**Dancing toy robot with lights**

**Who and why**
- For children from three. An importer sells it to discount chains and agrees the price again each season, so it must stay cheap to make and must not come back broken.
- The child switches it on. It plays a tune, lights its eyes and mouth, shuffles forward and swings both arms. A light dome on each arm sweeps coloured spots over the floor.

**Targets**
- 200,000 a year. Cost matters most: this is a cheap product.
- About 200 mm tall. With the arms down, at most 200 mm wide and 110 mm deep at any point of the dance.
- At most 450 g with cells.
- 1 to 1.5 dance cycles a second; a metre of smooth floor in under 40 s.
- It must not fall over while it dances.
- 3 hours on one set of cells.

**What children do to it**
- They hold a leg while it runs, and turn the arms by hand. Neither may damage it, and an arm stays where it is put.
- They twist an arm or a boot with 0.34 N m, pull an arm outward at the shoulder with 70 N, and lean on the head with 110 N.

**Must fit**
- Three AA cells (IEC R6, up to 14.5 mm across and 50.5 mm long), 4.5 V in all. Parents change them with a screwdriver.

**Environment and standards**
- Dry rooms, smooth floors, some dust.
- EN 71-1 for mechanical safety, EN IEC 62115 for electric toys.

**Maker**
- A plastic toy maker with its own moulding shop and a hand assembly line.
- Moulds should open straight, with slides only where nothing else works.
- Wires are soldered by hand, so joints must lie open when they are made.

**Design reasoning**

**1. What floor and child ask of it**

I plan for 410 g, or 4.0 N. If a boot drags with the whole weight on it at a friction of 0.5, the drive must push 2.0 N at the sole. The larger loads come from the child: 0.34 N m on a limb, 70 N at a shoulder, 110 N on the head. The running parts therefore need a slip clutch, and the rest must carry those loads.

**2. Both soles stay on the floor**

A robot that lifts its feet must balance on one. The boots stand 47 mm apart and each is about 45 mm wide, so the middle of the body lies just outside either sole and it would tip. Instead both boots slide fore and aft on rollers that turn only forward. The boot that is pushed back grips, and the other rolls on.

**3. One motor for four limbs**

A second motor for the arms would add about 0.25 A to the 0.5 A I expect. Three hours would then take 2.25 Ah, more than I would count on from an AA cell at that current. One 130-size motor turns a crankshaft with two cranks half a turn apart. Each crank runs in a slot of a leg bar, and a link from the bar's top swings the arm.

The throw is 3 mm, 20 mm below the hip: asin(3/20) = 8.6° each way, or 65 × 0.15 = 9.8 mm at the ankle.

**4. 130 to 1 in front of the cells**

- Three cells side by side need a bay 44.6 mm wide and 54.5 mm high, which fits the back. In the boots, three cells would not divide between two, and leads would have to pass the leg slots.
- The gearbox stands upright in front of the bay, 26.4 mm deep. Four spur stages (8:31, 11:32, 10:32, 10:36) give 130:1, so 9,000 rpm becomes 69 rpm, or 1.15 cycles a second.
- A worm drive at about 40 per cent efficiency would give 0.6 × 130 × 0.4 = 31 mN m. Spur gears at 65 per cent give 50 mN m. With one boot gripping and the other dragging, 2.0 N acts at both, which asks for up to 2.0 × 3 × 65 × (1/17 + 1/23) = 40 mN m: the spur gears give that, the worm does not.
- One compound gear serves in two places, once on the hip pin itself.
- Below the step the box narrows from 34 to 25 mm, to pass between the cranks.

**5. Two places where the child wins**

- *Leg held:* the output gear sits on 45° ramps under a 10 N spring and slips at about 100 mN m (estimate). The last gear's teeth then carry 100/9 = 11 N, about 20 MPa in acetal.
- *Arm turned:* each shoulder cover squeezes an O-ring on its stub from 2 to 1.6 mm. It should slip near 0.09 N m. The arm's own weight asks about 0.01 N m, so it stays where it is put.

**6. Level soles through narrow slots**

A boot fixed to its bar would tilt 8.6° and dig its toe in by about 6 mm. A parallel rod on a second pin, 10 mm ahead of the ankle, keeps it level.

EN 71-1 asks that a gap at moving parts either keeps out a 5 mm rod or lets in a 12 mm one. Bar and rod therefore have slots of their own in the pelvis, 4.3 and 2 mm wide. That leaves the rod 1.21 mm of thickness, so it is steel. It bows to pass the bar in the shin: a twist of 0.34 N m puts 34 N in it, and 34 × 9.9/3.56 plus 7 gives about 100 MPa. 
The bar is of 3.5 mm steel, because a child also pulls a boot sideways. 20 N at the sole gives 20 × 55/15.5 = 71 MPa in the bar, and 70 N gives 248 MPa. That would snap glass-filled nylon and leave a sharp stump in the child's hand, and a thicker bar needs a wider slot. S355MC yields at 355 MPa or more, but is heavier and dearer.

**7. Rollers that need no springs**

A pawl falls into a ten-tooth ratchet by its own weight. At most one tooth is lost at each grip, 3.1 mm of travel. A cycle then gives 2 × (19.5 − 3.1) = 33 mm or more, about 38 mm/s. Ratchets at both ends let one roller fit all four places.

**8. Arms that carry wires**

The shoulder axes rise outward by 24°, square to slanted sockets on the chest. A hollow acetal stub turns in a collar formed by the two torso shells, and the lamp's wires pass through it. Flanges of 12.4 mm inside socket and cover take the pull: 70 N on about 51 mm² at the socket is 1.4 MPa. Elbow and wrist are rigid.

**9. Power, switch and lamps**

The main board, speaker and switch sit in the head, where wires can be soldered before the face goes on. A resettable fuse and a polarity guard protect the rail. Each faceted dome has a red, a green and a blue LED with a flasher chip. Two LEDs on a face board light eyes and mouth. Whether the facets throw clear spots on the floor is to be tested. The lid has a tab and one captive screw, as EN IEC 62115 wants.

**Making**

- **Shells, covers, boots, gearbox:** ABS, injection moulded. Walls are mostly 1.4 to 1.9 mm, with draft from the seam. Torso, head and arms part front from back and the boots left from right, so these moulds open straight.
- **Lenses and domes:** polystyrene, moulded, for clarity.
- **Gears, cranks, stubs, links, rollers, pawls:** acetal, moulded, to run dry or with a little grease. Only the stubs and the ear caps need slides.
- **Motor pinion:** nylon, 0.03 mm tight on a knurled 2 mm shaft, a strain of 1.5 per cent.
- **Leg bars:** fine-blanked from S355MC steel, with the pin holes drilled and all openings chamfered, then tumbled and zinc-plated. They run on their steel pins with a little grease.
- **Parallel rods and contacts:** stamped. **Crankshaft:** turned from 4 mm bar with one flat, which lets the cranks fit only half a turn apart.
- **Tyres:** pressed rubber.
- **Bought:** motor, speaker, switch, pins, O-rings, clips and 32 tapping screws in three sizes.

**Assembly and service**

1. Build motor with pinion, and crankshaft with clutch.
2. Load the gearbox from one side, screw on its cover and press on the second crank.
3. Close each boot round its rollers, pawls, bar and rod. Hang the legs on the gearbox's pins with push nuts; the drive can now be handled as one.
4. Close the arms round lamps, domes and stubs.
5. Lay the drive in the back shell, hook in the arms, lay the wires in their comb, and close the chest with five screws from behind.
6. Solder the speaker's leads before the main board covers them. Put the rear of the helmet on the neck, solder the rest from the front, and close the face.
7. Service is the cells only: one screw.

**Check against the brief**

- **Height about 200 mm:** met, 201 mm.
- **Width 200, depth 110 mm:** met, about 179 mm over the cuffs and 95 mm with the feet at the ends of their stroke.
- **Mass 450 g:** not shown yet. The estimate, about 410 g, leaves only 40 g for wires, solder and the parts on the boards, so a complete sample must be weighed. The steel leg bars, 2.5 cm³ each and 6.5 g/cm³ denser than nylon, add 2 × 2.5 × 6.5 = 33 g, which the 410 g already include.
- **1 to 1.5 cycles a second:** 1.15 at the motor's rated load; to be tested with fresh and with worn cells.
- **A metre in 40 s:** about 26 s by calculation; to be tested for slip.
- **Not falling over:** to be tested.
- **3 hours:** needs 1.5 Ah at 0.5 A; to be tested.
- **Held leg, turned arm:** both slip torques are to be tested.
- **0.34 N m on a boot:** met about the ankle pin, with about 100 MPa in the rod, whose sheet usually yields at 140 MPa or more; a twist about the leg's length, which the thin fins in the pelvis must take, is to be tested.
- **0.34 N m on an arm:** the ring slips until the forearm meets the helmet, about 135° from plumb; that stop is to be tested.
- **70 N at the shoulder:** to be tested. Stub and flanges see only about 1.5 MPa, but the thin walls that they bear on also bend.
- **110 N on the head:** to be tested. Standing on both feet, the chest's middle rib bears on the gearbox at 6.5 MPa on average, and the hip pin sees 55 × 1.95/0.785 = 137 MPa. Both are safe, against about 40 MPa for ABS and 235 MPa for plain steel, but the gearbox's 1.4 mm walls also bend.
- **A boot pulled sideways with 70 N:** missed at the ankle pin; the rest is to be tested. The leg bar holds, with 248 MPa against 355 MPa, but the fins, the hip and the ankle's 4 mm bosses must take the same pull. The 2 mm ankle pin, which stands alone, gets 70 × 25/8 = 220 N at each end and bends, at 220 × 2.2/0.785 = 620 MPa, so the shin needs guides close beside the bar.
- **Three AA cells, changed with a screwdriver:** met. The largest take 2 × 14.8 + 14.5 = 44.1 of 44.6 mm across, and leave 54.5 − 50.5 − 1.3 = 2.7 mm for the springs.
- **Some dust:** to be tested at the pawls, which must still fall freely.
- **EN 71-1, EN IEC 62115:** the leg slots comply; electrical safety is missed at the switch, whose contacts could overheat; the rest is to be tested.
- **Cost:** not costed; pieces, moulds and labour for 200,000 a year must be priced before release.

Weak spots that must change before release (the model has neither change yet):

- **The switch.** It is rated at 0.5 A, which is the average current, so peaks exceed it. Its contacts could overheat or weld shut, so it must give way to a slide switch rated above the current at which the fuse trips, about 1.5 A for a resettable fuse of 0.75 A. Its make and size are still to be worked out. If it is larger it also needs a new seat in the helmet, where the two lower screw sleeves leave about 30 mm between them.
- **The ankle.** A boot pulled sideways with 70 N bends its pin. The shin needs guides close beside the leg bar, well above the pin and clear of the parallel rod. Their shape is still to be worked out.

design.py (build123d, millimetres) builds the pieces and their assembly, and ends with product, the parts list, where each made piece names the folder of its shop programs. Its other words: bodies: what moves as one, the first standing still; joins: how the copies of a body hold; joints: a tree, each at 0 in the pose drawn; holds_by: the pair that keeps a setting, or hand, or load; stops: copies that meet at the end of a range; loops: pins that close a linkage; couples: gears, screws, belts and cables; followers: pushed along until they touch; rolls: how it runs on the floor; springs: their two ends; cables: drawn only; order: each copy with the way it comes from, and how far; show: about six seconds of the product at work; along: threaded on before the wire is fixed; yearly: how many are made in a year; spec: the ratings, loads, sizes and flows of such a product; turn: leaves its place by turning; drives: what moves each axis; tools: tool points with their payload. Part 1 of 3:

FILE: design.py
"""Dancing toy robot with a light dome on each arm: one motor shuffles two boots and swings two arms."""

import math
from functools import cache

from build123d import *


# Shells are drawn with X across, Y up and Z along the mould's pull. Helmet, torso and arms part into
# front (+Z) and back (-Z); boots and gearbox part into left (+Z) and right (-Z), with X to the rear.
# An outline is a list of corners (x, y, radius); rows are (y, half width, depth) or (y, x0, x1, depth).
FRONT, BACK = 1, -1
OUTER, INNER = 1, -1
LEFT, RIGHT = 1, -1

# ---- Mouldings and what fastens them
WALL, RIB, DRAFT = 1.6, 1.2, 1
GAP, CEMENT, END_PLAY = 0.15, 0.03, 0.2  # round a let-in piece, under a glued one, beside a running one
PEG_D = 2.2
SCREW_D, SCREW_LENGTH, PILOT_D, BOSS_D = 2.3, 8, 1.8, 4.6
WELL_D, TUBE_D, SEAT = 4.8, 7.2, 1.5  # the well for a screw's head, the sleeve round it, and its floor
SMALL_SCREW_D, SMALL_SCREW_LENGTH = 2, 6
SMALL_PILOT_D, SMALL_PILOT_DEEP, SMALL_BOSS_D = 1.6, 9, 4
PIN_D, SHORT_PIN, LONG_PIN = 2, 12, 20
PIN_SEAT_D, PIN_RUN_D, PIN_BOSS_D = 2.04, 2.15, 4
GATE_ROOM = 0.6  # for the stub that a pin gate leaves on a gear or roller

# ---- Helmet
HEAD_ROWS = ((144.8, 11, 10.5), (147.5, 21, 20.5), (151, 25.5, 24), (157, 28.5, 26), (166, 29.5, 27), (175, 28.8, 26.6),
             (183, 26.8, 24.8), (189, 23.6, 22), (194, 18.8, 17.6), (198, 11.8, 11), (200, 3, 2.8))
HEAD_FULL, HEAD_WALL, CHIN_Y = 2.8, 1.9, 146
CHIN_WALL = 2.6  # the floor that bears on the neck
CROWN_RIBS = ((12.8, 185.5), (17.9, 188.5), (22.6, 187.4))  # each: x, lower end
CROWN_RIB_WIDTH, CROWN_HIGH = 2.2, 0.8
CREST = ((0, 192.8, 0), (5.4, 192.8, 0.8), (7.4, 197, 3), (7.4, 205, 0), (0, 205, 0))  # one half
VISOR = ((0, 150.8, 60), (22.5, 152, 11), (25, 169, 16), (19.5, 179.5, 9), (0, 181.5, 70))  # one half
VISOR_RIM, VISOR_RIM_HIGH = 2.6, 0.7
VISOR_SUNK, VISOR_THICK = 1.3, 1.2
VISOR_BACKING = 1.1  # the wall is so much thicker behind the visor
VISOR_PEGS = ((14, 177.2), (-14, 177.2))
EYE = ((5.2, 164.6, 1.7), (13.8, 163, 20), (21.6, 164.8, 1.8), (14.6, 176, 4.6))
MOUTH, MOUTH_WIDTH = ((-8, 157.8), (0, 155.3), (8, 157.8)), 1.7
FACE = ((-10, 153.2, 3), (10, 153.2, 3), (21.6, 163, 2), (21.6, 169.5, 2),
        (16, 174.4, 3), (-16, 174.4, 3), (-21.6, 169.5, 2), (-21.6, 163, 2))  # the face lens's plate
EAR_X, EAR_Y = 27, 169.5
EAR_D, EAR_HIGH, EAR_RINGS = 30, 6.5, (4.6, 8.8)
EAR_NOTCH, EAR_NOTCH_DEEP = 1.2, 0.5  # fore and aft from the outer ring
EAR_NECK_D, EAR_FLANGE_D, EAR_GROOVE = 23, 25.4, HEAD_WALL + 0.25
EAR_KEY, EAR_KEY_R = 2, 12.4  # two lugs in the helmet's seam keep the notches level
HELMET_SCREWS = ((19, 183), (-19, 183), (19, 155.5), (-19, 155.5))
HELMET_JOINT = 7  # the depth at which boss and sleeve meet

# ---- Speaker, slide switch SS12F15 and boards in the helmet
SPEAKER_Y, SPEAKER_Z, SPEAKER_D = 176, -15.5, 27
SPEAKER_HOLES = ((0, 1), (4, 6), (8, 12))  # rings: radius, count
SWITCH_Y, SWITCH_Z = 156, -17.5
SWITCH_PITCH, SWITCH_TRAVEL, SWITCH_EAR = 15, 3, 0.5
LEVER, KNOB, KNOB_FLANGE, KNOB_OVERRUN = 3, 5.2, 3.4, 0.4
BOARD, BOARD_CORNER, PAD_PITCH = 1.6, 1, 3.6
MAIN_BOARD, MAIN_AT = (30, 22), (0, 170, -6)
MAIN_HOLES = ((12, -8), (-12, -8))
MAIN_PADS = {"battery": (-4.5, -8.5), "motor": (4.5, -8.5), "left lamp": (11.5, -2.5), "right lamp": (-11.5, -2.5),
             "face": (11.5, 8.5), "speaker": (-11.5, 8.5)}
FACE_BOARD, FACE_AT = (32, 17), (0, 173.5, 12)
FACE_HOLES = ((6, 5.5), (-6, 5.5))
FACE_LEDS, FACE_PAD = ((12.5, -5), (-12.5, -5)), (0, -5.5)

# ---- Torso
CHEST_ROWS = ((44, 3, 3), (45.6, 10.5, 11), (49.5, 17.5, 18), (56, 23.8, 23.5), (64, 27.8, 26.3), (73, 29.2, 27),
              (83, 29.3, 27.3), (90, 30.3, 28.3), (96, 33.8, 29.8), (102, 38.5, 31.2), (109, 41.3, 32.2), (119, 41.5, 32),
              (129, 39, 30), (136, 35, 26.5), (140.5, 28, 20.5), (142.8, 14, 12))
BACK_DEPTHS = (3, 10.5, 17, 22.5, 26.2, 27.9, 28.2, 28.2, 28.3, 28.6, 29, 29, 28.8, 26.6, 20.5, 12)
BACK_ROWS = tuple((y, half, depth) for (y, half, _), depth in zip(CHEST_ROWS, BACK_DEPTHS))
CHEST_FULL, BACK_FULL = 2.3, 2.9
NECK_D = 35
NECK_FLATS, NECK_BORE, NECK_FLANGE_D = 23, 19.5, 29.5
BELT = ((76.5, 82, 1.9), (71.5, 78, 0.7))  # the belt and the step under it: from, to, height
FLANK = ((7.2, 80.5, 0), (48, 80.5, 0), (48, 108.5, 0), (35.5, 108.5, 0), (26, 97, 30), (7.8, 89.5, 5))
FLANK_SUNK, FLANK_THICK = 1.25, 1.1
FLANK_PEGS = ((13, 85.5), (22, 86))
YOKES = {FRONT: ((18, 146, 0), (20, 113, 12), (35, 109.2, 20), (48, 109.4, 0), (48, 146, 0)),
         BACK: ((26, 146, 0), (28, 109.4, 6), (48, 109.4, 0), (48, 146, 0))}
YOKE_HIGH = 0.8
CHEST_LENS_Y, CHEST_LENS_Z = 109, 31.8
CHEST_LENS_D, CHEST_LENS_HIGH = 21.4, 3.5
CHEST_LENS_PEGS = (8.3, -8.3)
CHEST_RING_D, CHEST_RING_Z = 30, 34
PELVIS_LENS = ((-7.6, 58, 1.5), (7.6, 58, 1.5), (14.6, 70, 1.5), (12.6, 72.7, 1.5), (-12.6, 72.7, 1.5), (-14.6, 70, 1.5))
PELVIS_LENS_SUNK, PELVIS_LENS_HIGH = 0.5, 0.9
PELVIS_LENS_GROOVES = (63.2, 66.8)
PELVIS_LENS_PEGS = ((7, 68), (-7, 68))
CROTCH_FIELD = ((-3, 48.5, 0.6), (3, 48.5, 0.6), (3.6, 53, 0.6), (-3.6, 53, 0.6))
# Rod and leg bar each have a slot in the pelvis that is too narrow for the 5 mm rod of EN 71-1; a fin parts the two.
LEG_SLOTS, LEG_SLOT_LOW, LEG_SLOT_TOP = ((17, 19), (20.25, 24.55)), 46, 73
LEG_SLOT_DEEP, FIN_TOP = {FRONT: 13.8, BACK: 6.2}, 63.5
CRADLE_PLAY, LEAD_IN = 0.7, 0.8  # round the pins and bars of the gearbox, and at the mouths of seats
BED_TIP, BED_GUIDES = -2.6, (88, 104)  # the gearbox's bed on the bay's floor
COMB_Y, COMB_NOTCH, COMB_DEEP = 129, 1.9, 4  # it holds the wires clear of the screws
COMB_NOTCHES = {"right lamp": -6, "battery": -2, "motor": 2, "left lamp": 6}
TORSO_SCREWS = ((12, 136.5, 11), (-12, 136.5, 11), (30, 102.5, 4), (-30, 102.5, 4), (0, 52, 4))  # x, y, joint

# ---- Battery bay for three IEC R6 (AA) cells
CELL_D, CELL_LENGTH = 14.3, 50.3
CELL_PITCH, CELL_Z = 14.8, -16.25
BAY_HALF, BAY_LOW, BAY_TOP, BAY_Z = 22.3, 76.5, 131, -9
LID_TOP, LID_RIBS = 133, (92, 116)
LID = ((-5, 66, 3), (5, 66, 3), (5, 75.4, 1.5), (23, 75.4, 1.5), (23, LID_TOP, 2), (-23, LID_TOP, 2), (-23, 75.4, 1.5), (-5, 75.4, 1.5))
LID_SCREW_Y, LID_WELL_Z = 71, -23.6
# The lid's screw is captive (EN IEC 62115): its thread is driven once through the lid's undersize hole, in which its waist then turns.
LID_SCREW_D, LID_SCREW_LENGTH, LID_THREAD, LID_WAIST_D, LID_HOLE_D = 2.5, 10, 4, 1.8, 2.05
INSERT_D, INSERT_LENGTH, INSERT_BOSS_D = 3.5, 4, 7
INSERT_Z = LID_WELL_Z + LID_THREAD + 0.4  # so deep that the thread leaves the insert before it meets the lid
INSERT_FLOOR = INSERT_Z + INSERT_LENGTH + 1.2
LID_TAB_HALF, LID_TAB_TIP, LID_TAB_Z = 5, 134.8, -23.8
CONTACT_THICK, CONTACT_WIDTH, CONTACT_HIGH, CONTACT_SLOT = 0.46, 12.6, 10.6, 1
TAIL_X, TAIL_WIDTH, TAIL_LENGTH = 4.4, 2.4, 5.4  # from the outer cell's middle; it is bent over behind the bay's floor
TAIL_BEND, TAIL_RADIUS = WALL - 0.2, 0.3
CELL_SPRING_D, CELL_SPRING_WIRE, CELL_SPRING_FREE = 4.6, 0.4, 7
CELL_SPRING_EYE = 3  # its end turn is wound in to this bore, and riveted under an eyelet of the plate
EYELET_HOLE, EYELET_RIM_D = 2.5, 3.5
PIP_D, PIP_HIGH = 2.6, 0.4  # for a cell's plus pole
CELL_UP = BAY_Z - CELL_Z
CELL_SPRING_FITTED = BAY_TOP - BAY_LOW - 2 * CONTACT_THICK - PIP_HIGH - CELL_LENGTH
EYELET, PIP = "eyelet", "pip"

# ---- Arms, drawn about the middle of the shoulder socket
SHOULDER_X, SHOULDER_Y, SHOULDER_TILT = 34, 125.5, 24
COVER_ROWS = ((-3, -13.8, 14.8, 16), (3, -15.3, 17, 17.2), (10, -16.8, 18.3, 17.8), (17, -17.3, 17, 17.2),
              (26, -16.3, 10.8, 15), (33, -14.3, 5, 11.5), (38.5, -11.5, -0.5, 6.8), (41, -8.4, -4.4, 2.4))
COVER_FULL, COVER_GAP = 2.4, 0.3
COVER_CAP = ((-15, -22, 0), (12, -22, 0), (10.5, 8, 25), (25, 31, 0), (-15, 31, 0))
COVER_CAP_STEPS = ((0.7, 1.4), (1.9, -0.5))  # each: height, and how far it reaches past the cap's outline
COVER_SCREWS, COVER_JOINT = ((7.5, 14), (23, 17.5)), -1
STUB_D, STUB_BORE, STUB_FLANGE_D = 9, 4.7, 12.4
STUB_RIB = -6  # where the stub's inner bearing stands
SLEEVE_D, SLEEVE_BORE, SLEEVE_LENGTH, SLEEVE_AT = 5, 2, 5, -10.2  # squeezed into the stub, it grips the lamp's wires
WIRE_D = 0.9
KEY_CORNERS = 11.2  # the squares that key cover, upper arm and forearm
# The covers squeeze an O-ring on the stub by a fifth. It carries the arm (0.01 N m), and slips at about 0.09 N m when a child moves it.
RING_BORE, RING_CORD, RING_Y = 7, 2, 5.1
RING_GROOVE_D, RING_GROOVE, RING_SEAT_D = 7.2, 2.6, 10.4
ARM_REACH = 135.2  # either way from plumb, where the forearm meets the helmet
BALL_AT, BALL_D, BALL_NECK = (-10, -15.8), 5.2, (2.8, 4.5, 6.8)  # on the stub's lever; the neck's two ends and length
ELBOW_X, ELBOW_Y = 31, -18.5
ELBOW_R, ELBOW_D, ELBOW_ANGLE = 21, 14, 59
FOREARM_TILT = 3
FOREARM = ((9.2, -0.4), (10.2, -1), (10.2, -2.3), (9.3, -3.1), (9.3, -3.7),  # radius, height: the collar
           (11, -4.9), (16, -26), (12.9, -30), (12.9, -30.6),  # the cone
           (22.1, -32.7), (22.6, -33.3), (22.6, -37.5), (22.2, -37.8), (19, -37.9))  # the cuff
FOREARM_ROOM = ((7.7, -2.1), (7.8, -4.3), (9.5, -5.4), (14.3, -25.6), (13.2, -27),
                (10.6, -27.3), (10.6, -28.45), (11.9, -28.52), (11.9, -30.28), (10.6, -30.35), (10.6, -31.6),  # the lamp board's groove
                (12.5, -32.2), (20, -33.9), (20.1, -34.45), (21.4, -34.52), (21.4, -36.08), (20.4, -36.15), (20.4, -39))  # the dome's
KEYHOLE = ((0, -28, 0), (5.9, -28, 0), (4, -17, 0.8), (1.1, -14, 0.8), (1.1, -7.5, 0.5), (0, -7.5, 0))  # one half
SIDE_FIELD = ((12.5, -28, 0), (20, -28, 0), (20, -9.5, 0), (8.6, -9.5, 1))
RELIEF, BUTTON_Y, BUTTON_D = 0.6, -20.5, 6
FOREARM_SCREW_Y, FOREARM_JOINT = -18.5, 3
DOME_R, DOME_Y, DOME_FLANGE_D = 19.7, -37.5, 42.5
DOME_FACETS = ((0, 1), (15, 6), (29, 12), (43, 18), (57, 18), (70, 18), (83, 18))  # rings: angle from the tip, count
LAMP_BOARD_D, LAMP_BOARD_FLATS, LAMP_BOARD_Y = 23.5, 21.6, -28.6
LAMP_LED_R, LAMP_PAD = 4.5, (8.3, 0)

# ---- Boots, drawn about the floor under the ankle
BOOT_X = 23.5
SHOE_ROWS = ((-44.5, 2.8, 2.8), (-43, 8.5, 9.5), (-38.5, 15.2, 15.8), (-31, 19.8, 19.8), (-23, 21.3, 21.2), (-14, 19.2, 21.5),
             (-5, 15.5, 21.5), (10, 14.5, 21.4), (21, 13, 18.5), (27, 9, 11), (29, 2.8, 2.8))
SHOE_FULL, SHOE_Y = 2.5, 4
SOLE_Y, SOLE_TOP, SOLE_RIM = 0.6, 5.3, 0.9
ANKLE_ROWS = ((8, -13, 18, 14), (15, -18, 22.5, 18.3), (22, -20, 22.5, 19.5), (29, -18.3, 20, 17.8), (34, -14.3, 15.5, 13.6), (37.3, -8.5, 9, 7))
ANKLE_FULL, ANKLE_PLATE_HIGH = 2.3, 0.6
ANKLE_PLATE = ((16, 9.5), (36, 3.8))  # over the instep: its half width at two heights
DISC_AT = (1.5, 23.5)  # the ringed disc on each side of the ankle, and its profile
DISC = ((0, 8), (10.2, 8), (10, 15), (8, 19.3), (6.5, 20.4), (4.6, 20.6), (4.1, 21.3), (2.9, 21.3), (2.4, 20.7), (0, 20.7))
SHIN_ROWS = ((28, -10.3, 10.3, 8.9), (40, -10.2, 10.2, 8.8), (52, -10.1, 10.1, 8.7), (66, -10, 10, 8.6))
SHIN_FULL, SHIN_TOP, SHIN_SLANT, SHIN_TIP = 2.8, 53, 43, 60.4
COLLAR = (33, 37.6, 1.7)  # round the shin: from, to, height
TOE = ((0, -26, 0), (5.4, -25.7, 0.6), (7, -13, 5), (15.2, -3.2, 0.8), (8, 1.2, 14), (0, 1.8, 30))  # one half, on the toe's slope
BOOT_SCREWS = ((-30, 9.5, 5), (9.4, 32.5, -1), (13, 18.5, 5))  # x, y, joint: at toe, collar and heel

# ---- One-way rollers in the soles
ROLLERS, AXLE_Y = (-14, 18), 4.9
TYRE_D, TYRE_WIDTH, ROLLER_D = 10, 6, 7.8
BEAD_HIGH, BEAD_WIDTH, TYRE_STRETCH = 0.3, 1.2, 0.05  # a ring on the drum keeps the tyre from walking off
RATCHET_TEETH, RATCHET_TIP, RATCHET_ROOT, RATCHET_WIDTH = 10, 3.8, 2.9, 2.7
ROLLER_HUB_D = 3.4  # its ends run against the bosses; the teeth stand back from them
PAWL_AT, PAWL_Z = (-8, 3), 4.45  # from the axle
PAWL_THICK, PAWL_HUB = 2.2, 4.6
PAWL_STOP, PAWL_STOP_D, PAWL_LIFT = (6, 6.2), 2.4, 12  # from the pawl's pivot: it keeps the pawl from falling over
PAWL = ((-2.3, -2.3, 2.2), (2.3, -2.3, 2.2), (2.3, 0.4, 0.5), (4.6, 1.3, 1), (8.1, 1.3, 0), (8.1, -0.07, 0),
        (9.6, 0.5, 0.3), (9.6, 3.6, 1), (4, 3.6, 3), (-2.3, 2.3, 2.2))

# ---- Motor (size 130), gears and slip clutch
MOTOR_D, MOTOR_FLATS, MOTOR_LENGTH = 20.1, 15.1, 25
MOTOR_NOSE_D, MOTOR_TAIL_D, MOTOR_TAGS = 6.15, 9.9, ((5, 5.2), (-5, 5.2))
MOTOR_Y, MOTOR_FACE = -7, 9.5
MODULE, SHIFT, BACKLASH, OPENED = 0.5, 0.3, 0.04, 0.1
STAGES = ((8, 31), (11, 32), (10, 32), (10, 36))  # pinion and wheel, from the motor to the crankshaft: 130 to 1
PINION_Z, PINION_WIDTH, PINION_GRIP = 11.4, 3.6, 0.03  # the fit strains the nylon 1.5 per cent; the shaft's knurl carries the torque
GEAR_Z, GEAR_COLLAR = (9.8, 5.5, 1.3), 0.3  # where each compound gear starts
GEAR_FACES = ((3.2, 2), (4.7, 2.4), (4.7, 2.4))  # widths of its pinion and wheel
GATE_DIMPLE_R, GATE_DIMPLE_D = 2.3, 1.2  # at the collar's edge, where no other wheel passes
FIRST_PIN_END, THIRD_PIN_END, THIRD_BOSS_D = 17.4, 15.9, 3.95
OUTPUT_Z, OUTPUT_WIDTH, OUTPUT_WEB = 1.5, 3.5, 2.2
# One flat keys the clutch hub and both cranks, which so fit only half a turn apart.
SHAFT_D, SHAFT_FLAT, SHAFT_LENGTH, SHAFT_CHAMFER = 4, 1.5, 29.4, 0.4  # the flat lies so far from the axis
CLIP_Z, CLIP_THICK, CLIP_D, CLIP_GROOVE_D = -8.8, 0.6, 7, 3.2  # DIN 6799
CLIP_GROOVE = (CLIP_Z - CLIP_THICK, CLIP_Z + 0.05)
WASHER_BORE, WASHER_D, WASHER_THICK = 4.3, 9, 0.8  # ISO 7089, M4
JOURNAL_D, JOURNAL_Z, CRANK_GRIP, HUB_GRIP = 7.4, 9.5, 0.06, 0.03
CLUTCH_D, CLUTCH_TEETH, CLUTCH_RISE, CLUTCH_DISC = 12, 6, 0.9, 1.7
CLUTCH_RAMPS, CLUTCH_SLEEVE_D, CLUTCH_SLEEVE = (3.9, 5.7), 6.2, 6.5  # the ramps run from one radius to the other
CLUTCH_Z, CLUTCH_SPRING_Z = OUTPUT_Z + OUTPUT_WEB, CLIP_Z + WASHER_THICK
SOCKET_LEAD = 0.3  # at the mouths of hub and cranks
SHAFT_COLLAR = (CLUTCH_Z + CLUTCH_DISC - SOCKET_LEAD, JOURNAL_Z)  # left round: it seats in the hub's lead-in, and ends at the left crank
CLUTCH_SPRING_D, CLUTCH_SPRING_WIRE, CLUTCH_SPRING_FREE = 8.4, 0.9, 12  # 10 N as fitted
CLUTCH_SPRING_FITTED = OUTPUT_Z - CLUTCH_SPRING_Z

# ---- Gearbox
BOX_FRONT, BOX_BACK, BOX_LOW, BOX_TOP = -19.2, 7.2, 58.7, 120
BOX_STEP, BOX_HALF, BOX_SLIM = 77, 17, 12.5  # its half width above and below the step
BOX_WALL, BOX_SPLIT, BOX_DRAFT = 1.4, 9.5, 0.6
GEARBOX = ((BOX_FRONT, 71, 6), (-11, BOX_LOW, 8), (BOX_BACK, BOX_LOW, 11), (BOX_BACK, BOX_TOP, 3), (BOX_FRONT, BOX_TOP, 3))
BOX_LUGS, LUG_THICK = ((-7, BOX_TOP + 2.8, -90), (-22, 98, 0), (-17.4, 63.3, 34)), 1.8  # x, y, and the way to the wall
KEEPER, KEEPER_PITCH, KEEPER_GAP = (-8.4, 3.4), 4.8, 0.6  # two rails behind each link's eye: from, to; apart; from the eye

# ---- Cranks, legs and links
LEG_Y, CRANK_Z, HIP_Z = -4, 70, 90
LEG_LENGTH, THROW, ROD_OFFSET = 65, 3, -10
ANKLE_Y = HIP_Z - LEG_LENGTH
PHASE = 22  # the crank's angle past mid stroke
CRANK_D, CRANK_THICK, CRANK_PIN_D, CRANK_SHOULDER_D = 11.4, 3, 4, 5
CRANK_WEB = BOX_SLIM + END_PLAY - JOURNAL_Z
HIP_PIN_LENGTH, ROD_PIN_LENGTH = 52, 40
PUSH_NUT_D, PUSH_NUT_THICK, PUSH_NUT_HIGH = 6, 0.25, 0.6
BAR_X, BAR_THICK = 22.3, 3.5  # middle and thickness of each layer
ROD_X, ROD_THICK, ROD_HOLE_D = 18.1, 1.21, 2.1
LINK_X, LINK_THICK = 25.5, 2.2
BAR_TOP = (-11, 20)  # from the hip
LINK_LENGTH, LINK_WIDTH = 12.2, 8.2
EYE_X = 20.2  # the link's eye reaches in to here, so that the ball stays 2 mm or more inside either end
LINK_PEG_D, LINK_SCREW_LENGTH = 4.2, 5
LINK_PEG_END = BAR_X - BAR_THICK / 2 - END_PLAY - LINK_X
LEG_BAR = ((-3.8, -68.8, 3.7), (3.8, -68.8, 3.7), (3.8, -32, 5), (4.8, -26, 5), (4.8, -14, 5), (4.4, 1.1, 5), (-9.2, 25.9, 4.3),
           (-16.9, 21.6, 4.3), (-3.5, -2.7, 5), (-3.5, -11.5, 5), (-4.8, -17, 5), (-4.8, -26, 5), (-3.8, -32, 5))
PARALLEL_ROD = ((-3, -68, 2.9), (1.6, -68, 2), (12, -56.6, 4), (12, -30.8, 3), (6.7, -24.5, 3), (6.7, -11, 4), (3, -1.5, 2),
                (3, 3, 2.9), (-3, 3, 2.9), (-3, -1.8, 2), (2.1, -12, 3), (2.1, -25.2, 4), (7.8, -31.9, 4), (7.8, -54.2, 10),
                (0.2, -62, 1), (-3, -62, 2.4))
ANKLE_PINS = ((0, BAR_X - BOOT_X, BAR_THICK), (ROD_OFFSET, ROD_X - BOOT_X, ROD_THICK))  # in the boot: x, z, width of what hangs on it


def polar(r, angle):
    return Vector(r * math.cos(math.radians(angle)), r * math.sin(math.radians(angle)))


def gear_centres():
    """Motor, three compound gears and crankshaft. The middle gear runs on the hip pin."""
    first, second, third, fourth = (MODULE * (a + b) / 2 + OPENED for a, b in STAGES)
    span = HIP_Z - CRANK_Z
    rise = (span**2 + fourth**2 - third**2) / (2 * span)
    under_motor = HIP_Z + math.sqrt(second**2 - (MOTOR_Y - LEG_Y) ** 2)
    third_gear = (LEG_Y - math.sqrt(fourth**2 - rise**2), CRANK_Z + rise)
    return (MOTOR_Y, under_motor + first), (MOTOR_Y, under_motor), (LEG_Y, HIP_Z), third_gear, (LEG_Y, CRANK_Z)


CENTRES = MOTOR, FIRST, HIP, THIRD, CRANK = gear_centres()
ROD_PIVOT = (LEG_Y + ROD_OFFSET, HIP_Z)
OUTER_BOSSES = ((HIP, BAR_X - BAR_THICK / 2 - END_PLAY), (ROD_PIVOT, ROD_X - ROD_THICK / 2 - END_PLAY))  # on the gearbox: place, end
ALONG_SHOULDER = Rot(0, 0, SHOULDER_TILT - 90)  # Y along the shoulder's axis
AT_SOCKETS = (Pos(SHOULDER_X, SHOULDER_Y) * ALONG_SHOULDER, Pos(-SHOULDER_X, SHOULDER_Y) * Rot(0, 180, 0) * ALONG_SHOULDER)
AT_ELBOW = Pos(ELBOW_X, ELBOW_Y) * Rot(0, 0, FOREARM_TILT)
ELBOW_TOP = Pos(-ELBOW_R, 0) * Rot(0, 0, ELBOW_ANGLE) * Pos(ELBOW_R, 0)
TOE_VIEW = Plane((0, 0, 0), x_dir=(0, 0, 1), z_dir=(-1, 1, 0)).location
CUT, KEEP = Mode.SUBTRACT, Mode.INTERSECT


# ======== Shapes that the pieces are built from


def both(half):
    """A whole outline from its right half, which starts and ends on the middle line."""
    return half + tuple((-x, y, r) for x, y, r in half[-2:0:-1])


def pair(corners):
    """An outline and its mirror image."""
    return corners, tuple((-x, y, r) for x, y, r in corners[::-1])


def oblong(x0, x1, y0, y1, r=0):
    return (x0, y0, r), (x1, y0, r), (x1, y1, r), (x0, y1, r)


def outline(corners, grow=0, z=0):
    """The closed wire through corners that run anticlockwise, moved outward by grow."""
    points, arcs, edges = [Vector(x, y, z) for x, y, _ in corners], [], []
    for k, (*_, r) in enumerate(corners):
        come, go = (points[k] - points[k - 1]).normalized(), (points[(k + 1) % len(points)] - points[k]).normalized()
        turn = math.atan2(come.cross(go).Z, come.dot(go))
        outward = Vector(come.Y + go.Y, -come.X - go.X).normalized()
        corner = points[k] + outward * (grow / math.cos(turn / 2))
        r = r and max(r + grow * math.copysign(1, turn), 0.2)
        back = r * abs(math.tan(turn / 2))
        arcs.append((corner - come * back, corner - outward * math.copysign(r / math.cos(turn / 2) - r, turn), corner + go * back))
    for (start, middle, end), following in zip(arcs, arcs[1:] + arcs[:1]):
        edges += [Edge.make_three_point_arc(start, middle, end)] if start != end else []
        edges.append(Edge.make_line(end, following[0]))
    return Wire(edges)


def prism(corners, z0, z1, draft=DRAFT, grow=0):
    """An outline drawn from z0 to z1. It narrows on the way by the draft, or widens if that is negative."""
    if not draft:
        return Solid.extrude(Face(outline(corners, grow, z0)), (0, 0, z1 - z0))
    return Solid.make_loft([outline(corners, grow, z0), outline(corners, grow - abs(z1 - z0) * math.tan(math.radians(draft)), z1)], ruled=True)


def block(x0, x1, y0, y1, z0, z1):
    return prism(oblong(x0, x1, y0, y1), z0, z1, 0)


def rib(x0, x1, y0, y1, z0, z1):
    """A rib with its free edge at z0, which thickens toward its root."""
    return prism(oblong(x0, x1, y0, y1), z0, z1, -0.6)


def post(x, y, d, z0, z1, draft=0):
    """A round boss or hole of diameter d at z0, which widens toward z1 by the draft."""
    foot, length = Plane((x, y, z0), x_dir=(0.6, 0.8, 0), z_dir=(0, 0, z1 - z0)), abs(z1 - z0)
    if not draft:
        return Solid.make_cylinder(d / 2, length, foot)
    return Solid.make_cone(d / 2, d / 2 + length * math.tan(math.radians(draft)), length, foot)


def bore(x, y, d, z0, z1, lead=0.3, draft=0):
    """A hole from z0 to z1, with a lead-in at z0."""
    way, end = math.copysign(1, z1 - z0), d / 2 - abs(z1 - z0) * math.tan(math.radians(draft))
    return turned(((0, z0), (d / 2 + lead, z0), (d / 2, z0 + way * lead), (end, z1), (0, z1))).moved(Pos(x, y))


def turned(profile):
    """A body of revolution about Z, from points (radius, height)."""
    return Solid.revolve(Face(Wire.make_polygon([(r * 0.8, r * 0.6, h) for r, h in profile])), 360, Axis.Z)


def spun(profile, side=FRONT):
    """A body of revolution about Y, from points (radius, height); its ends close on the axis."""
    points = ((0, profile[0][1]), *profile, (0, profile[-1][1]))
    return Solid.revolve(Face(Wire.make_polygon([(0, h, -side * r) for r, h in points])), 360, Axis.Y)


def flange(d, y0, y1):
    """A disc about Y whose faces fall away toward its rim, for draft."""
    return spun(((2, y0 - d / 60), (d / 2, y0), (d / 2, y1), (2, y1 + d / 60)))


def keyed(across, sides, y0, y1):
    """A square or hexagon along Y with two corners in the parting."""
    corners = [polar(across / 2, 360 * k / sides) for k in range(sides)]
    return Solid.extrude(Face(Wire.make_polygon([(p.X, y0, p.Y) for p in corners])), (0, y1 - y0, 0))


def stations(rows, inset):
    """Evenly spaced sections (y, x0, x1, depth) on a smooth curve through the rows, moved square to the surface by inset."""
    rows = [row if len(row) == 4 else (row[0], -row[1], row[1], row[2]) for row in rows]
    steps = [math.hypot(b[0] - a[0], (b[2] - b[1] - a[2] + a[1]) / 2) for a, b in zip(rows, rows[1:])]
    rates = [[(v - u) / h for u, v in zip(a, b)] for a, b, h in zip(rows, rows[1:], steps)]
    slopes = [[(p * k + q * h) / (h + k) for p, q in zip(a, b)] for a, b, h, k in zip(rates, rates[1:], steps, steps[1:])]
    slopes = [[1.5 * p - q / 2 for p, q in zip(rates[0], slopes[0])], *slopes, [1.5 * p - q / 2 for p, q in zip(rates[-1], slopes[-1])]]
    count = len(rows) * 3 // 2
    for i in range(count + 1):
        t, k = sum(steps) * i / count, 0
        while k < len(steps) - 1 and t > steps[k]:
            t, k = t - steps[k], k + 1
        h, t = steps[k], t / steps[k]
        cubics = [(a, p * h, 3 * (b - a) - (2 * p + q) * h, 2 * (a - b) + (p + q) * h)
                  for a, b, p, q in zip(rows[k], rows[k + 1], slopes[k], slopes[k + 1])]
        y, x0, x1, depth = (a + t * (b + t * (c + t * d)) for a, b, c, d in cubics)
        dy, dx0, dx1, dz = (b + t * (2 * c + 3 * t * d) for _, b, c, d in cubics)
        swell = (dx1 - dx0) / 4 + dz / 2
        shift = inset * swell / math.hypot(dy, swell)
        left, right, deep = ((shift * rate - inset * math.hypot(dy, rate)) / dy for rate in (-dx0, dx1, dz))
        yield y + shift, x0 - left, x1 + right, depth + deep


@cache
def skin(rows, full, inset, side, lean=0.04):
    """Half of a smooth body along Y, inset from its outer surface. full: 2 is an ellipse, 3 nearly square.
    Its walls lean in from the parting for draft, and it reaches a little past the parting."""
    past, wires = 0.6 + inset / 8, []
    turns = [k * math.pi / 12 for k in range(13)]
    unit = [Vector(math.cos(t), math.sin(t)) / (abs(math.cos(t)) ** full + abs(math.sin(t)) ** full) ** (1 / full) for t in turns]
    for y, x0, x1, depth in stations(rows, inset):
        half, high = (x1 - x0) / 2, side * (depth + past)
        points = [Vector(x0 + half * (1 + p.X * (1 - lean * p.Y)), y, high * p.Y - side * past) for p in unit]
        ends = [Vector(-lean * half, 0, way * high) for way in (1, -1)]
        wires.append(Wire([Edge.make_spline(points, ends, parameters=turns, scale=False), Edge.make_line(points[-1], points[0])]))
    curved, flat, *caps = Solid.make_loft(wires).faces()
    return Solid(Shell([curved, Face(flat.outer_wire()), *caps])).fix()


def head_skin(inset, side):
    return skin(HEAD_ROWS, HEAD_FULL, inset, side)


def torso_skin(inset, side):
    return skin(CHEST_ROWS, CHEST_FULL, inset, side) if side == FRONT else skin(BACK_ROWS, BACK_FULL, inset, side)


def cover_skin(inset, side):
    return skin(COVER_ROWS, COVER_FULL, inset, side).moved(ALONG_SHOULDER)


def shoe_skin(inset, side, lean=0.04):
    return skin(SHOE_ROWS, SHOE_FULL, inset, side, lean).moved(Pos(0, SHOE_Y) * Rot(0, 0, -90))


def ridge(corners, side, grow=0):
    """An outline carried through a half shell, with the draft of something that stands out."""
    return prism(corners, -side * 2, side * 38, DRAFT, grow + 0.3)


def hollow(corners, side, grow=0):
    """An outline carried through a half shell, with the draft of a recess."""
    return prism(corners, -side * 2, side * 38, -DRAFT, grow - 0.3)


def boss(x, y, joint, side, d=BOSS_D):
    """A screw boss from where the shells meet to the wall on that side."""
    return post(x, y, d, joint, side * 36, 0.6)


def pilot(x, y, joint, side, d=PILOT_D, deep=20):
    """The hole that a screw forms its thread in; it has its size halfway down the thread."""
    return bore(x, y, d + 0.06, joint, joint + side * deep, draft=0.6)


def pin_seat(x, y, z0, z1, lead=0.3):
    """A hole that a steel pin slips into; it has its size at the bottom."""
    return bore(x, y, PIN_SEAT_D + 2 * abs(z1 - z0) * math.tan(math.radians(0.6)), z0, z1, lead, 0.6)


def tube(x, y, joint, side):
    """The sleeve round a screw's well. It reaches over the tip of the boss, and so locates the two shells."""
    return post(x, y, TUBE_D, joint - side, side * 36, 0.6)


def well(x, y, joint, side):
    """The room for driver, screw head, shank and the tip of the boss."""
    tip, shank, head = BOSS_D / 2 + 0.1, SCREW_D / 2 + 0.1, WELL_D / 2
    profile = ((0, -1.01), (tip + 0.3, -1.01), (tip, -0.7), (tip, 0), (shank, 0), (shank, SEAT), (head, SEAT), (head + 0.48, SEAT + 40),
               (0, SEAT + 40))
    return turned([(r, joint + side * h) for r, h in profile]).moved(Pos(x, y))


def half_shell(form, room, side, ribs, holes=()):
    """A form hollowed to its room and cut off at the parting. Ribs and bosses stand in the room; some reach past the parting."""
    beyond = block(-99, 99, -99, 250, 0, -side * 40)
    with BuildPart() as fittings:
        add(ribs)
        if holes:
            add(holes, mode=CUT)
    with BuildPart() as shell:
        add(form)
        add(beyond, mode=CUT)
        add(room - fittings.part, mode=CUT)
        if reaching := fittings.part & beyond:
            add(reaching)
    return shell.part


# ======== Helmet


def helmet_bounds(inset, side, floor=CHIN_Y):
    """The flats for the ears and the neck."""
    return prism(oblong(-EAR_X, EAR_X, floor, 210), -side * 2, side * 38, 0.6, -inset)


@cache
def helmet_room(inset, side):
    with BuildPart() as room:
        add(head_skin(inset, side).moved(Pos(0, 0, -VISOR_BACKING if side == FRONT else 0)))
        add(spun(((EAR_D / 2 - inset, -30), (EAR_D / 2 - inset, 30)), side).moved(Pos(0, EAR_Y) * Rot(0, 0, 90)))
        add(helmet_bounds(inset, side, CHIN_Y + CHIN_WALL - HEAD_WALL), mode=KEEP)
    return room.part


def helmet_form(side):
    half = CROWN_RIB_WIDTH / 2
    crown = [both(CREST), *(oblong(s * x - half, s * x + half, y, 205, 1) for x, y in CROWN_RIBS for s in (1, -1))]
    with BuildPart() as form:
        add(head_skin(0, side))
        if side == FRONT:
            add(head_skin(-VISOR_RIM_HIGH, side) & ridge(both(VISOR), side, VISOR_RIM))
            add(hollow(both(VISOR), side) - head_skin(VISOR_SUNK, side), mode=CUT)
        add(head_skin(-CROWN_HIGH, side) & Compound([ridge(line, side) for line in crown]))
        add(spun(((EAR_D / 2, -30), (EAR_D / 2, 30)), side).moved(Pos(0, EAR_Y) * Rot(0, 0, 90)))
        add(helmet_bounds(0, side), mode=KEEP)
    return form.part


def helmet_openings(side):
    """Holes in the seam for the ears with their lugs, and for the neck's hexagon."""
    ear = spun(((EAR_NECK_D / 2 + GAP, EAR_X - 3), (EAR_NECK_D / 2 + GAP, EAR_X + 3)), side)
    ear += block(-EAR_KEY_R - GAP, EAR_KEY_R + GAP, EAR_X - 2.5, EAR_X + 2.5, -EAR_KEY / 2 - GAP, EAR_KEY / 2 + GAP)
    return [*(ear.moved(Pos(0, EAR_Y) * Rot(0, 0, turn)) for turn in (90, -90)),
            keyed((NECK_FLATS + 0.2) / math.cos(math.pi / 6), 6, CHIN_Y - 2, CHIN_Y + CHIN_WALL + 1)]


def make_helmet_front():
    board_z = FACE_AT[2] + BOARD
    posts = [(x, FACE_AT[1] + y, board_z) for x, y in FACE_HOLES]
    bosses = [*(boss(*at, FRONT, SMALL_BOSS_D) for at in posts), *(boss(x, y, HELMET_JOINT, FRONT) for x, y in HELMET_SCREWS)]
    pilots = [*(pilot(*at, FRONT, SMALL_PILOT_D) for at in posts), *(pilot(x, y, HELMET_JOINT, FRONT) for x, y in HELMET_SCREWS)]
    with BuildPart() as helmet:
        add(half_shell(helmet_form(FRONT), helmet_room(HEAD_WALL, FRONT), FRONT, bosses, pilots))
        add(helmet_openings(FRONT), mode=CUT)
        add([prism(FACE, 14, 30, 0, GAP), *(post(x, y, PEG_D + 0.2, 15, 30) for x, y in VISOR_PEGS)], mode=CUT)
    return helmet.part


def make_helmet_back():
    posts = [*((x, MAIN_AT[1] + y, MAIN_AT[2]) for x, y in MAIN_HOLES), *((s * SWITCH_PITCH / 2, SWITCH_Y, SWITCH_Z) for s in (1, -1))]
    rim = SPEAKER_Z + 2.4
    with BuildPart() as speaker_seat:
        add(post(0, SPEAKER_Y, SPEAKER_D + 2.3, rim, -30, DRAFT))
        add(bore(0, SPEAKER_Y, SPEAKER_D + 0.3, rim, SPEAKER_Z, draft=1.5), mode=CUT)
        add(post(0, SPEAKER_Y, SPEAKER_D - 1, SPEAKER_Z, -30, -DRAFT), mode=CUT)
    ribs = [speaker_seat.part, *(boss(*at, BACK, SMALL_BOSS_D) for at in posts), *(tube(x, y, HELMET_JOINT, BACK) for x, y in HELMET_SCREWS)]
    slot = (KNOB + SWITCH_TRAVEL) / 2 + KNOB_OVERRUN
    with BuildPart() as helmet:
        add(half_shell(helmet_form(BACK), helmet_room(HEAD_WALL, BACK), BACK, ribs,
                       [pilot(*at, BACK, SMALL_PILOT_D, SMALL_PILOT_DEEP) for at in posts]))
        add([*helmet_openings(BACK), *(well(x, y, HELMET_JOINT, BACK) for x, y in HELMET_SCREWS)], mode=CUT)
        with BuildSketch(Plane.XY.offset(-19)):
            with Locations((0, SPEAKER_Y)):
                for radius, count in SPEAKER_HOLES:
                    with PolarLocations(radius, count):
                        Circle(0.8)
            with Locations((0, SWITCH_Y)):
                Rectangle(2 * slot, KNOB + 2 * GAP)
        extrude(amount=-12, mode=CUT)
    return helmet.part


def face_marks(grow, z0, z1):
    """Two eyes and the smile."""
    with BuildPart() as marks:
        with BuildSketch(Plane.XY.offset(z0)):
            SlotArc(Edge.make_three_point_arc(*MOUTH), MOUTH_WIDTH + 2 * grow)
            add([Face(outline(eye, grow)) for eye in pair(EYE)])
        extrude(amount=z1 - z0, dir=(0, 0, 1))
    return marks.part


@cache
def visor_pocket():
    """The visor from its back to well in front of it."""
    with BuildPart() as pocket:
        add(hollow(both(VISOR), FRONT, -GAP) - head_skin(VISOR_SUNK - CEMENT, FRONT))
        add([post(x, y, PEG_D, 19.3, 30) for x, y in VISOR_PEGS])
        add(face_marks(0.1, 10, 40), mode=CUT)
    return pocket.part


def make_visor():
    with BuildPart() as visor:
        add(visor_pocket())
        add(head_skin(VISOR_SUNK - VISOR_THICK, FRONT), mode=KEEP)
    return visor.part


@cache
def face_front():
    """The face lens's plate with the eyes and smile that stand through the visor."""
    return head_skin(VISOR_SUNK, FRONT) + (head_skin(-0.3, FRONT) & face_marks(0, 10, 40))


def face_pocket():
    return prism(FACE, 12, 38, 0) - head_skin(VISOR_SUNK + RIB, FRONT)


def make_face_lens():
    with BuildPart() as lens:
        add(face_front())
        add(face_pocket(), mode=KEEP)
    return lens.part


def ear_hollow():
    with BuildPart() as room:
        with BuildSketch(Plane.XZ):
            with BuildLine():
                wall = Polyline((0, EAR_HIGH - WALL), (0, -4), (EAR_NECK_D / 2 - 1.1, -4), (EAR_NECK_D / 2 - 1.3, 2.1))
                TangentArc(wall @ 0, wall @ 1, tangent=(1, 0))
            make_face()
        revolve()
    return room.part


def make_ear_cap():
    groove = -EAR_GROOVE
    with BuildPart() as ear:
        with BuildSketch(Plane.XZ):
            with BuildLine():
                rim = Polyline((0, EAR_HIGH), (0, groove - RIB), (EAR_FLANGE_D / 2, groove - RIB), (EAR_FLANGE_D / 2, groove),
                               (EAR_NECK_D / 2, groove), (EAR_NECK_D / 2, 0), (EAR_D / 2, 0), (EAR_D / 2, 1))
                dome = TangentArc(rim @ 0, rim @ 1, tangent=(1, 0))
            make_face()
            with Locations(*((r, dome.arc_center.Y + math.sqrt(dome.radius**2 - r**2) + 0.25) for r in EAR_RINGS)):
                Circle(0.75, mode=CUT)
        revolve()
        Box(2 * EAR_KEY_R, EAR_KEY, EAR_GROOVE + 0.1, align=(Align.CENTER, Align.CENTER, Align.MAX))
        with BuildSketch(Plane.YZ):
            with Locations((0, EAR_HIGH - dome.radius)):
                Circle(dome.radius + 1)
                Circle(dome.radius - EAR_NOTCH_DEEP, mode=CUT)
            Rectangle(EAR_D + 2, EAR_HIGH, align=(Align.CENTER, Align.MIN), mode=KEEP)
            Rectangle(2 * EAR_RINGS[1], 3 * EAR_HIGH, mode=CUT)
        extrude(amount=EAR_NOTCH / 2, both=True, mode=CUT)
        add(ear_hollow(), mode=CUT)
    return ear.part


def knob_socket():
    return prism(oblong(-LEVER / 2, LEVER / 2, -LEVER / 2, LEVER / 2), 0, 4, 0, -0.02) + prism(oblong(-1.2, 1.2, -1.2, 1.2), 4, 7.2)


def make_switch_knob():
    with BuildPart() as knob:
        with BuildSketch():
            Rectangle(KNOB + 0.1, KNOB + 2.4)
        extrude(amount=KNOB_FLANGE, taper=0.7)
        add(prism(oblong(-KNOB / 2, KNOB / 2, -KNOB / 2, KNOB / 2, 0.6), KNOB_FLANGE, 8.8, 0.6))
        with BuildSketch(Plane.XZ):
            with Locations((-1.1, 9), (1.1, 9)):
                Circle(0.6)
        extrude(amount=KNOB, both=True, mode=CUT)
        add(knob_socket(), mode=CUT)
    return knob.part


# ======== Torso


def sockets(inset):
    """What lies beyond the two slanted faces that the arms turn on."""
    corners = ((0, 0), (-0.45, 40), (30, 40), (30, -40), (-0.45, -40))
    roof = Solid.extrude(Face(Wire.make_polygon([(-30, y - inset, z) for y, z in corners])), (60, 0, 0))
    return [roof.moved(at) for at in AT_SOCKETS]


@cache
def torso_form(side):
    """The torso's outside, with yokes, belt and neck."""
    top = CHIN_Y + CHIN_WALL + 0.3
    with BuildPart() as form:
        add(torso_skin(0, side))
        if side == FRONT:
            add(Compound([hollow(flank, side) for flank in pair(FLANK)]) - torso_skin(FLANK_SUNK, side), mode=CUT)
        add(torso_skin(-YOKE_HIGH, side) & Compound([ridge(yoke, side) for yoke in pair(YOKES[side])]))
        for y0, y1, high in BELT:
            add(torso_skin(-high, side) & ridge(oblong(-40, 40, y0, y1), side))
        add(spun(((NECK_D / 2, 139), (NECK_D / 2, CHIN_Y - 0.35), (10, CHIN_Y + 0.05)), side))
        add([keyed(NECK_FLATS / math.cos(math.pi / 6), 6, CHIN_Y - 1, top + 0.5), flange(NECK_FLANGE_D, top + 0.15, top + 1.3)])
        add(sockets(0), mode=CUT)
    return form.part


def bay(inset):
    return prism(oblong(-BAY_HALF, BAY_HALF, BAY_LOW, BAY_TOP, 0.8), BAY_Z + inset, -38, -0.6, inset)


@cache
def torso_room(inset, side):
    neck, bore_r = NECK_D / 2 - inset, NECK_BORE / 2 + (WALL - inset) / 2
    with BuildPart() as room:
        add(torso_skin(inset, side))
        if side == FRONT:
            add(Compound([hollow(flank, side, inset) for flank in pair(FLANK)]) - torso_skin(inset + FLANK_SUNK, side), mode=CUT)
            add(post(0, CHEST_LENS_Y, CHEST_LENS_D + 3, CHEST_LENS_Z + 0.3 - inset * 0.9 - 0.1, 24, 25))
        else:
            add((hollow(LID, side, inset) & hollow(oblong(-BAY_HALF, BAY_HALF, 60, 140), side, inset - 0.3)) - torso_skin(inset + WALL, side),
                mode=CUT)
            add(bay(inset), mode=CUT)
        add(spun(((neck - 4, 135.5), (neck, 138), (neck, CHIN_Y - 0.3 - inset), (bore_r, CHIN_Y + 0.1 - inset), (bore_r, CHIN_Y + 6)), side))
        add(sockets(inset), mode=CUT)
    return room.part


def shoulder_ribs(side):
    """A box behind each socket: with the socket's wall, its far side is the bearing of a shoulder stub."""
    walls = ((-8, 8, STUB_RIB - RIB, STUB_RIB), (-8, RIB - 8, STUB_RIB - 0.5, -1), (8 - RIB, 8, STUB_RIB - 0.5, -1))
    return [rib(*wall, 0, side * 36 * s).moved(at) for s, at in zip((1, -1), AT_SOCKETS) for wall in walls]


def torso_openings(side):
    """Holes in the seam for the shoulder stubs, with a lead-in, and for the legs."""
    seat, mouth = STUB_D / 2 + GAP, STUB_D / 2 + GAP + LEAD_IN
    flare = ((mouth, 0), (mouth - 2, 2), (2 - mouth, 2), (-mouth, 0), (2 - mouth, -2), (mouth - 2, -2))
    stub = spun(((seat, STUB_RIB - 2), (seat, 2)), side)
    stub += Solid.extrude(Face(Wire.make_polygon([(x, STUB_RIB - 1.8, z) for x, z in flare])), (0, 3.6 - STUB_RIB, 0))
    stubs = [stub.moved(Pos(s * SHOULDER_X, SHOULDER_Y) * Rot(0, 0, s * (SHOULDER_TILT - 90))) for s in (1, -1)]
    slots = [slot for x0, x1 in LEG_SLOTS for slot in pair(oblong(x0, x1, LEG_SLOT_LOW, LEG_SLOT_TOP))]
    return stubs + [prism(slot, -side, side * LEG_SLOT_DEEP[side], 0.6) for slot in slots]


def fins(side):
    """One stands between the two slots of each leg, and guides the leg bar."""
    (_, x0), (x1, _) = LEG_SLOTS
    return [prism(fin, 0, side * 36, -0.6) for fin in pair(oblong(x0 + 0.03, x1 - 0.03, LEG_SLOT_LOW, FIN_TOP))]


def cradle():
    """Ribs that hold the gearbox against the battery bay. Two pairs of horns lead it in; the rib at the hips backs the leg bars."""
    seat = 0.1 - BOX_FRONT
    horns = ((115, BOX_HALF, 15), (BOX_STEP - 3.5, BOX_SLIM, 13))  # height, the gearbox's half width there, depth of the tips
    layers = ((ROD_PIN_LENGTH / 2, 18), (BAR_X + BAR_THICK / 2, 11), (40, PUSH_NUT_D / 2 - LEG_Y + CRADLE_PLAY))
    with BuildPart() as hip_rib:
        add(rib(-40, 40, HIP_Z - RIB / 2, HIP_Z + RIB / 2, 1, 36))
        for half, depth in ((BOX_HALF, seat), *layers):
            add(prism(oblong(-half, half, HIP_Z - 3, HIP_Z + 3), depth, -1, -0.6, CRADLE_PLAY), mode=CUT)
    with BuildPart() as ribs:
        add([rib(-RIB / 2, RIB / 2, 45, 139, 5.2, 36), rib(-RIB / 2, RIB / 2, 56.3, BOX_TOP + 5, 2, 5.3)])
        add(prism(oblong(-3, 3, BOX_LOW, BOX_TOP), seat, -1, -0.6, 0.1), mode=CUT)
        for y, half, tip in horns:
            span = oblong(-half, half, y - 2, y + 3)
            add(rib(-half - 2.6, half + 2.6, y, y + RIB, tip, 36) - prism(span, seat, -1, -0.6, 0.1) - prism(span, tip + LEAD_IN + 0.1, tip - 1, -45))
        add(hip_rib.part)
    return ribs.part


def bed():
    """Ribs with lead-ins on the bay's floor, which locate the gearbox until the chest closes over it."""
    span, root = oblong(-BOX_HALF, BOX_HALF, BOX_STEP, BOX_TOP), BAY_Z + 1
    stops = [oblong(-6, 6, BOX_TOP, BOX_TOP + 1.7), *pair(oblong(BOX_HALF, BOX_HALF + 1.7, *BED_GUIDES)),
             *pair(oblong(BOX_SLIM + 0.7, BOX_HALF - 0.3, BOX_STEP - 1.7, BOX_STEP))]
    with BuildPart() as ribs:
        add([prism(stop, BED_TIP, root, -0.6) for stop in stops])
        add([prism(span, root - 1, 0, -0.6, 0.1), prism(span, BED_TIP - LEAD_IN, 0, -45)], mode=CUT)
    return ribs.part


def comb():
    half = max(COMB_NOTCHES.values()) + COMB_NOTCH / 2 + RIB
    notches = [oblong(x - COMB_NOTCH / 2, x + COMB_NOTCH / 2, COMB_Y - 1, COMB_Y + 3) for x in COMB_NOTCHES.values()]
    return rib(-half, half, COMB_Y, COMB_Y + RIB, -0.5, BAY_Z + 1) - [prism(notch, -COMB_DEEP, 1, -DRAFT) for notch in notches]

def make_chest_shell():
    pegs = (*PELVIS_LENS_PEGS, *((s * x, y) for x, y in FLANK_PEGS for s in (1, -1)), *((x, CHEST_LENS_Y) for x in CHEST_LENS_PEGS))
    with BuildPart() as form:
        add(torso_form(FRONT))
        with BuildSketch(Plane.XZ.offset(-CHEST_LENS_Y)):
            with BuildLine():
                seat = Polyline((CHEST_LENS_D / 2 + 1.2, CHEST_RING_Z), (0, CHEST_RING_Z), (0, 27), (CHEST_RING_D / 2 + 0.6, 27))
                RadiusArc(seat @ 0, seat @ 1, 11)
            make_face()
        revolve(axis=Axis((0, CHEST_LENS_Y, 0), (0, 0, 1)))
        add(post(0, CHEST_LENS_Y, CHEST_LENS_D + 0.2, CHEST_LENS_Z, 36, DRAFT), mode=CUT)
        add(Compound([hollow(PELVIS_LENS, FRONT), hollow(CROTCH_FIELD, FRONT)]) - torso_skin(PELVIS_LENS_SUNK, FRONT), mode=CUT)
    ribs = [cradle(), *fins(FRONT), *shoulder_ribs(FRONT), *(boss(*at, FRONT) for at in TORSO_SCREWS)]
    with BuildPart() as chest:
        add(half_shell(form.part, torso_room(WALL, FRONT), FRONT, ribs, [pilot(*at, FRONT) for at in TORSO_SCREWS]))
        add([*torso_openings(FRONT), *(post(x, y, PEG_D + 0.2, 12, 36) for x, y in pegs)], mode=CUT)
    return chest.part


def tab_slot():
    """Where the lid's tab goes under the wall."""
    return block(-LID_TAB_HALF - 0.3, LID_TAB_HALF + 0.3, BAY_TOP - 1, LID_TAB_TIP + 1.2, LID_TAB_Z + 1.2, LID_TAB_Z - RIB - 0.15)


def troughs():
    """Ridges between the cells, with a slot at each end for every contact plate."""
    with BuildPart() as ridges:
        with BuildSketch(Plane.XZ.offset(0.3 - BAY_LOW)):
            with Locations(*((k * CELL_PITCH / 2, BAY_Z + 0.3) for k in (-3, -1, 1, 3))):
                Polygon((-2.6, 0), (-0.55, -4.3), (0.55, -4.3), (2.6, 0), align=None)
            Rectangle(2 * BAY_HALF + 1.2, 40, mode=KEEP)
        extrude(amount=BAY_TOP - BAY_LOW + 0.6, dir=(0, 1, 0))
        for s, y in ((1, BAY_LOW), (-1, BAY_TOP)):
            for x, width in ((-CELL_PITCH, CONTACT_WIDTH), (CELL_PITCH / 2, CONTACT_WIDTH + CELL_PITCH)):
                with Locations((s * x, y, BAY_Z)):
                    Box(width + 2 * GAP, 2 * CONTACT_SLOT, 12, mode=CUT)
    return ridges.part


def make_back_shell():
    ribs = [bed(), comb(), *fins(BACK), *shoulder_ribs(BACK), *(tube(*at, BACK) for at in TORSO_SCREWS)]
    for x, y, _ in TORSO_SCREWS[:2]:  # the upper tubes are tied to the bay and to the roof
        ribs += [rib(x - 3.3, x + 3.3, BAY_TOP + 1, y, BAY_Z + 1.3, -30), rib(x - 2.4, x + 3, y, y + 5, BAY_Z + 0.5, -30)]
    ribs += [prism(web, BAY_Z + 1.3, -30, -0.6) for web in pair(oblong(BAY_HALF + 0.8, 25.8, 126.2, 130.6))]  # from the bay to the shoulder ribs
    ribs += [post(0, LID_SCREW_Y, INSERT_BOSS_D, INSERT_FLOOR + RIB, -30, 0.6), post(0, LID_SCREW_Y, TUBE_D + 3, LID_WELL_Z + 1.4, -30, DRAFT),
             rib(-2.4, 2.4, LID_SCREW_Y, BAY_LOW - 1, INSERT_FLOOR + 0.8, -30)]
    tails = [(s * (CELL_PITCH + TAIL_X), y) for s in (1, -1) for y in (BAY_LOW + CONTACT_THICK, BAY_TOP - CONTACT_THICK)]
    with BuildPart() as back:
        add(half_shell(torso_form(BACK), torso_room(WALL, BACK), BACK, ribs))
        add(hollow(LID, BACK) - torso_skin(WALL + CEMENT, BACK), mode=CUT)
        add([bay(0), tab_slot(), *torso_openings(BACK), *(well(*at, BACK) for at in TORSO_SCREWS)], mode=CUT)
        add(block(-LID_TAB_HALF - 0.3, LID_TAB_HALF + 0.3, BAY_TOP - 1, LID_TOP + 0.3, LID_TAB_Z, -30), mode=CUT)
        add([post(0, LID_SCREW_Y, TUBE_D + 0.4, LID_WELL_Z, -32, DRAFT), post(0, LID_SCREW_Y, INSERT_D, INSERT_FLOOR, LID_WELL_Z)], mode=CUT)
        add(post(0, LID_SCREW_Y, INSERT_D + 0.6, INSERT_Z, LID_WELL_Z - 1, DRAFT), mode=CUT)
        add(troughs())
        with Locations(*((x, y, BAY_Z + 0.8) for x, y in tails)):
            Box(TAIL_WIDTH + 0.4, CONTACT_SLOT, 1.7, mode=CUT)
    return back.part


@cache
def lid_pocket():
    """The lid from its underside to well behind it."""
    ribs = [rib(-15, 15, y - RIB / 2, y + RIB / 2, CELL_Z - CELL_D / 2 - 0.25, -32) for y in LID_RIBS]
    with BuildPart() as pocket:
        add(hollow(LID, BACK, -GAP) - torso_skin(WALL, BACK))
        add([*ribs, post(0, LID_SCREW_Y, TUBE_D, LID_WELL_Z, -32, DRAFT),
             block(-LID_TAB_HALF, LID_TAB_HALF, BAY_TOP - 0.5, LID_TOP - 0.05, LID_TAB_Z, -30)])
        add([post(0, LID_SCREW_Y, LID_HOLE_D, -20, -33), post(0, LID_SCREW_Y, WELL_D, LID_WELL_Z - SEAT, -39, DRAFT)], mode=CUT)
    return pocket.part


def lid_tab():
    return block(-LID_TAB_HALF, LID_TAB_HALF, BAY_TOP, LID_TAB_TIP, LID_TAB_Z, LID_TAB_Z - RIB)


def make_battery_lid():
    with BuildPart() as lid:
        add(lid_pocket())
        add(torso_form(BACK), mode=KEEP)
        add(lid_tab())
    return lid.part


@cache
def flank_pocket():
    """The left flank panel from its back to well in front of it."""
    corners = ((FLANK[0][0], BELT[0][1] + 0.5, 0), (FLANK[1][0], BELT[0][1] + 0.5, 0), *FLANK[2:])
    with BuildPart() as pocket:
        add(prism(corners, 0, 38, -DRAFT, -0.27 - GAP) - torso_skin(FLANK_SUNK - CEMENT, FRONT))
        add([post(x, y, PEG_D, z, 30) for (x, y), z in zip(FLANK_PEGS, (21.4, 15.5))])
    return pocket.part


@cache
def make_left_flank_panel():
    with BuildPart() as panel:
        add(flank_pocket())
        add(torso_skin(FLANK_SUNK - FLANK_THICK, FRONT), mode=KEEP)
    return panel.part


def mirrored(part, plane=Plane.XY):
    with BuildPart() as other:
        add(mirror(part, about=plane, mode=Mode.PRIVATE))
    return other.part


def make_right_flank_panel():
    return mirrored(make_left_flank_panel(), Plane.YZ)


def chest_lens_hollow():
    return turned(((0, -1), (6.8, -1), (6.8, 1), (6.2, CHEST_LENS_HIGH - 1.7), (0, CHEST_LENS_HIGH - 1.3)))


def make_chest_lens():
    with BuildPart() as lens:
        with BuildSketch(Plane.XZ):
            with BuildLine():
                rim = Polyline((0, CHEST_LENS_HIGH), (0, 0), (CHEST_LENS_D / 2, 0), (CHEST_LENS_D / 2 - 0.05, CHEST_LENS_HIGH - 1.2))
                TangentArc(rim @ 0, rim @ 1, tangent=(1, 0))
            make_face()
            with Locations((CHEST_LENS_D / 2 - 2.2, CHEST_LENS_HIGH - 0.4)):
                Circle(0.6, mode=CUT)
        revolve()
        add(chest_lens_hollow(), mode=CUT)
        add([post(x, 0, PEG_D, 0, -2.6) for x in CHEST_LENS_PEGS])
    return lens.part
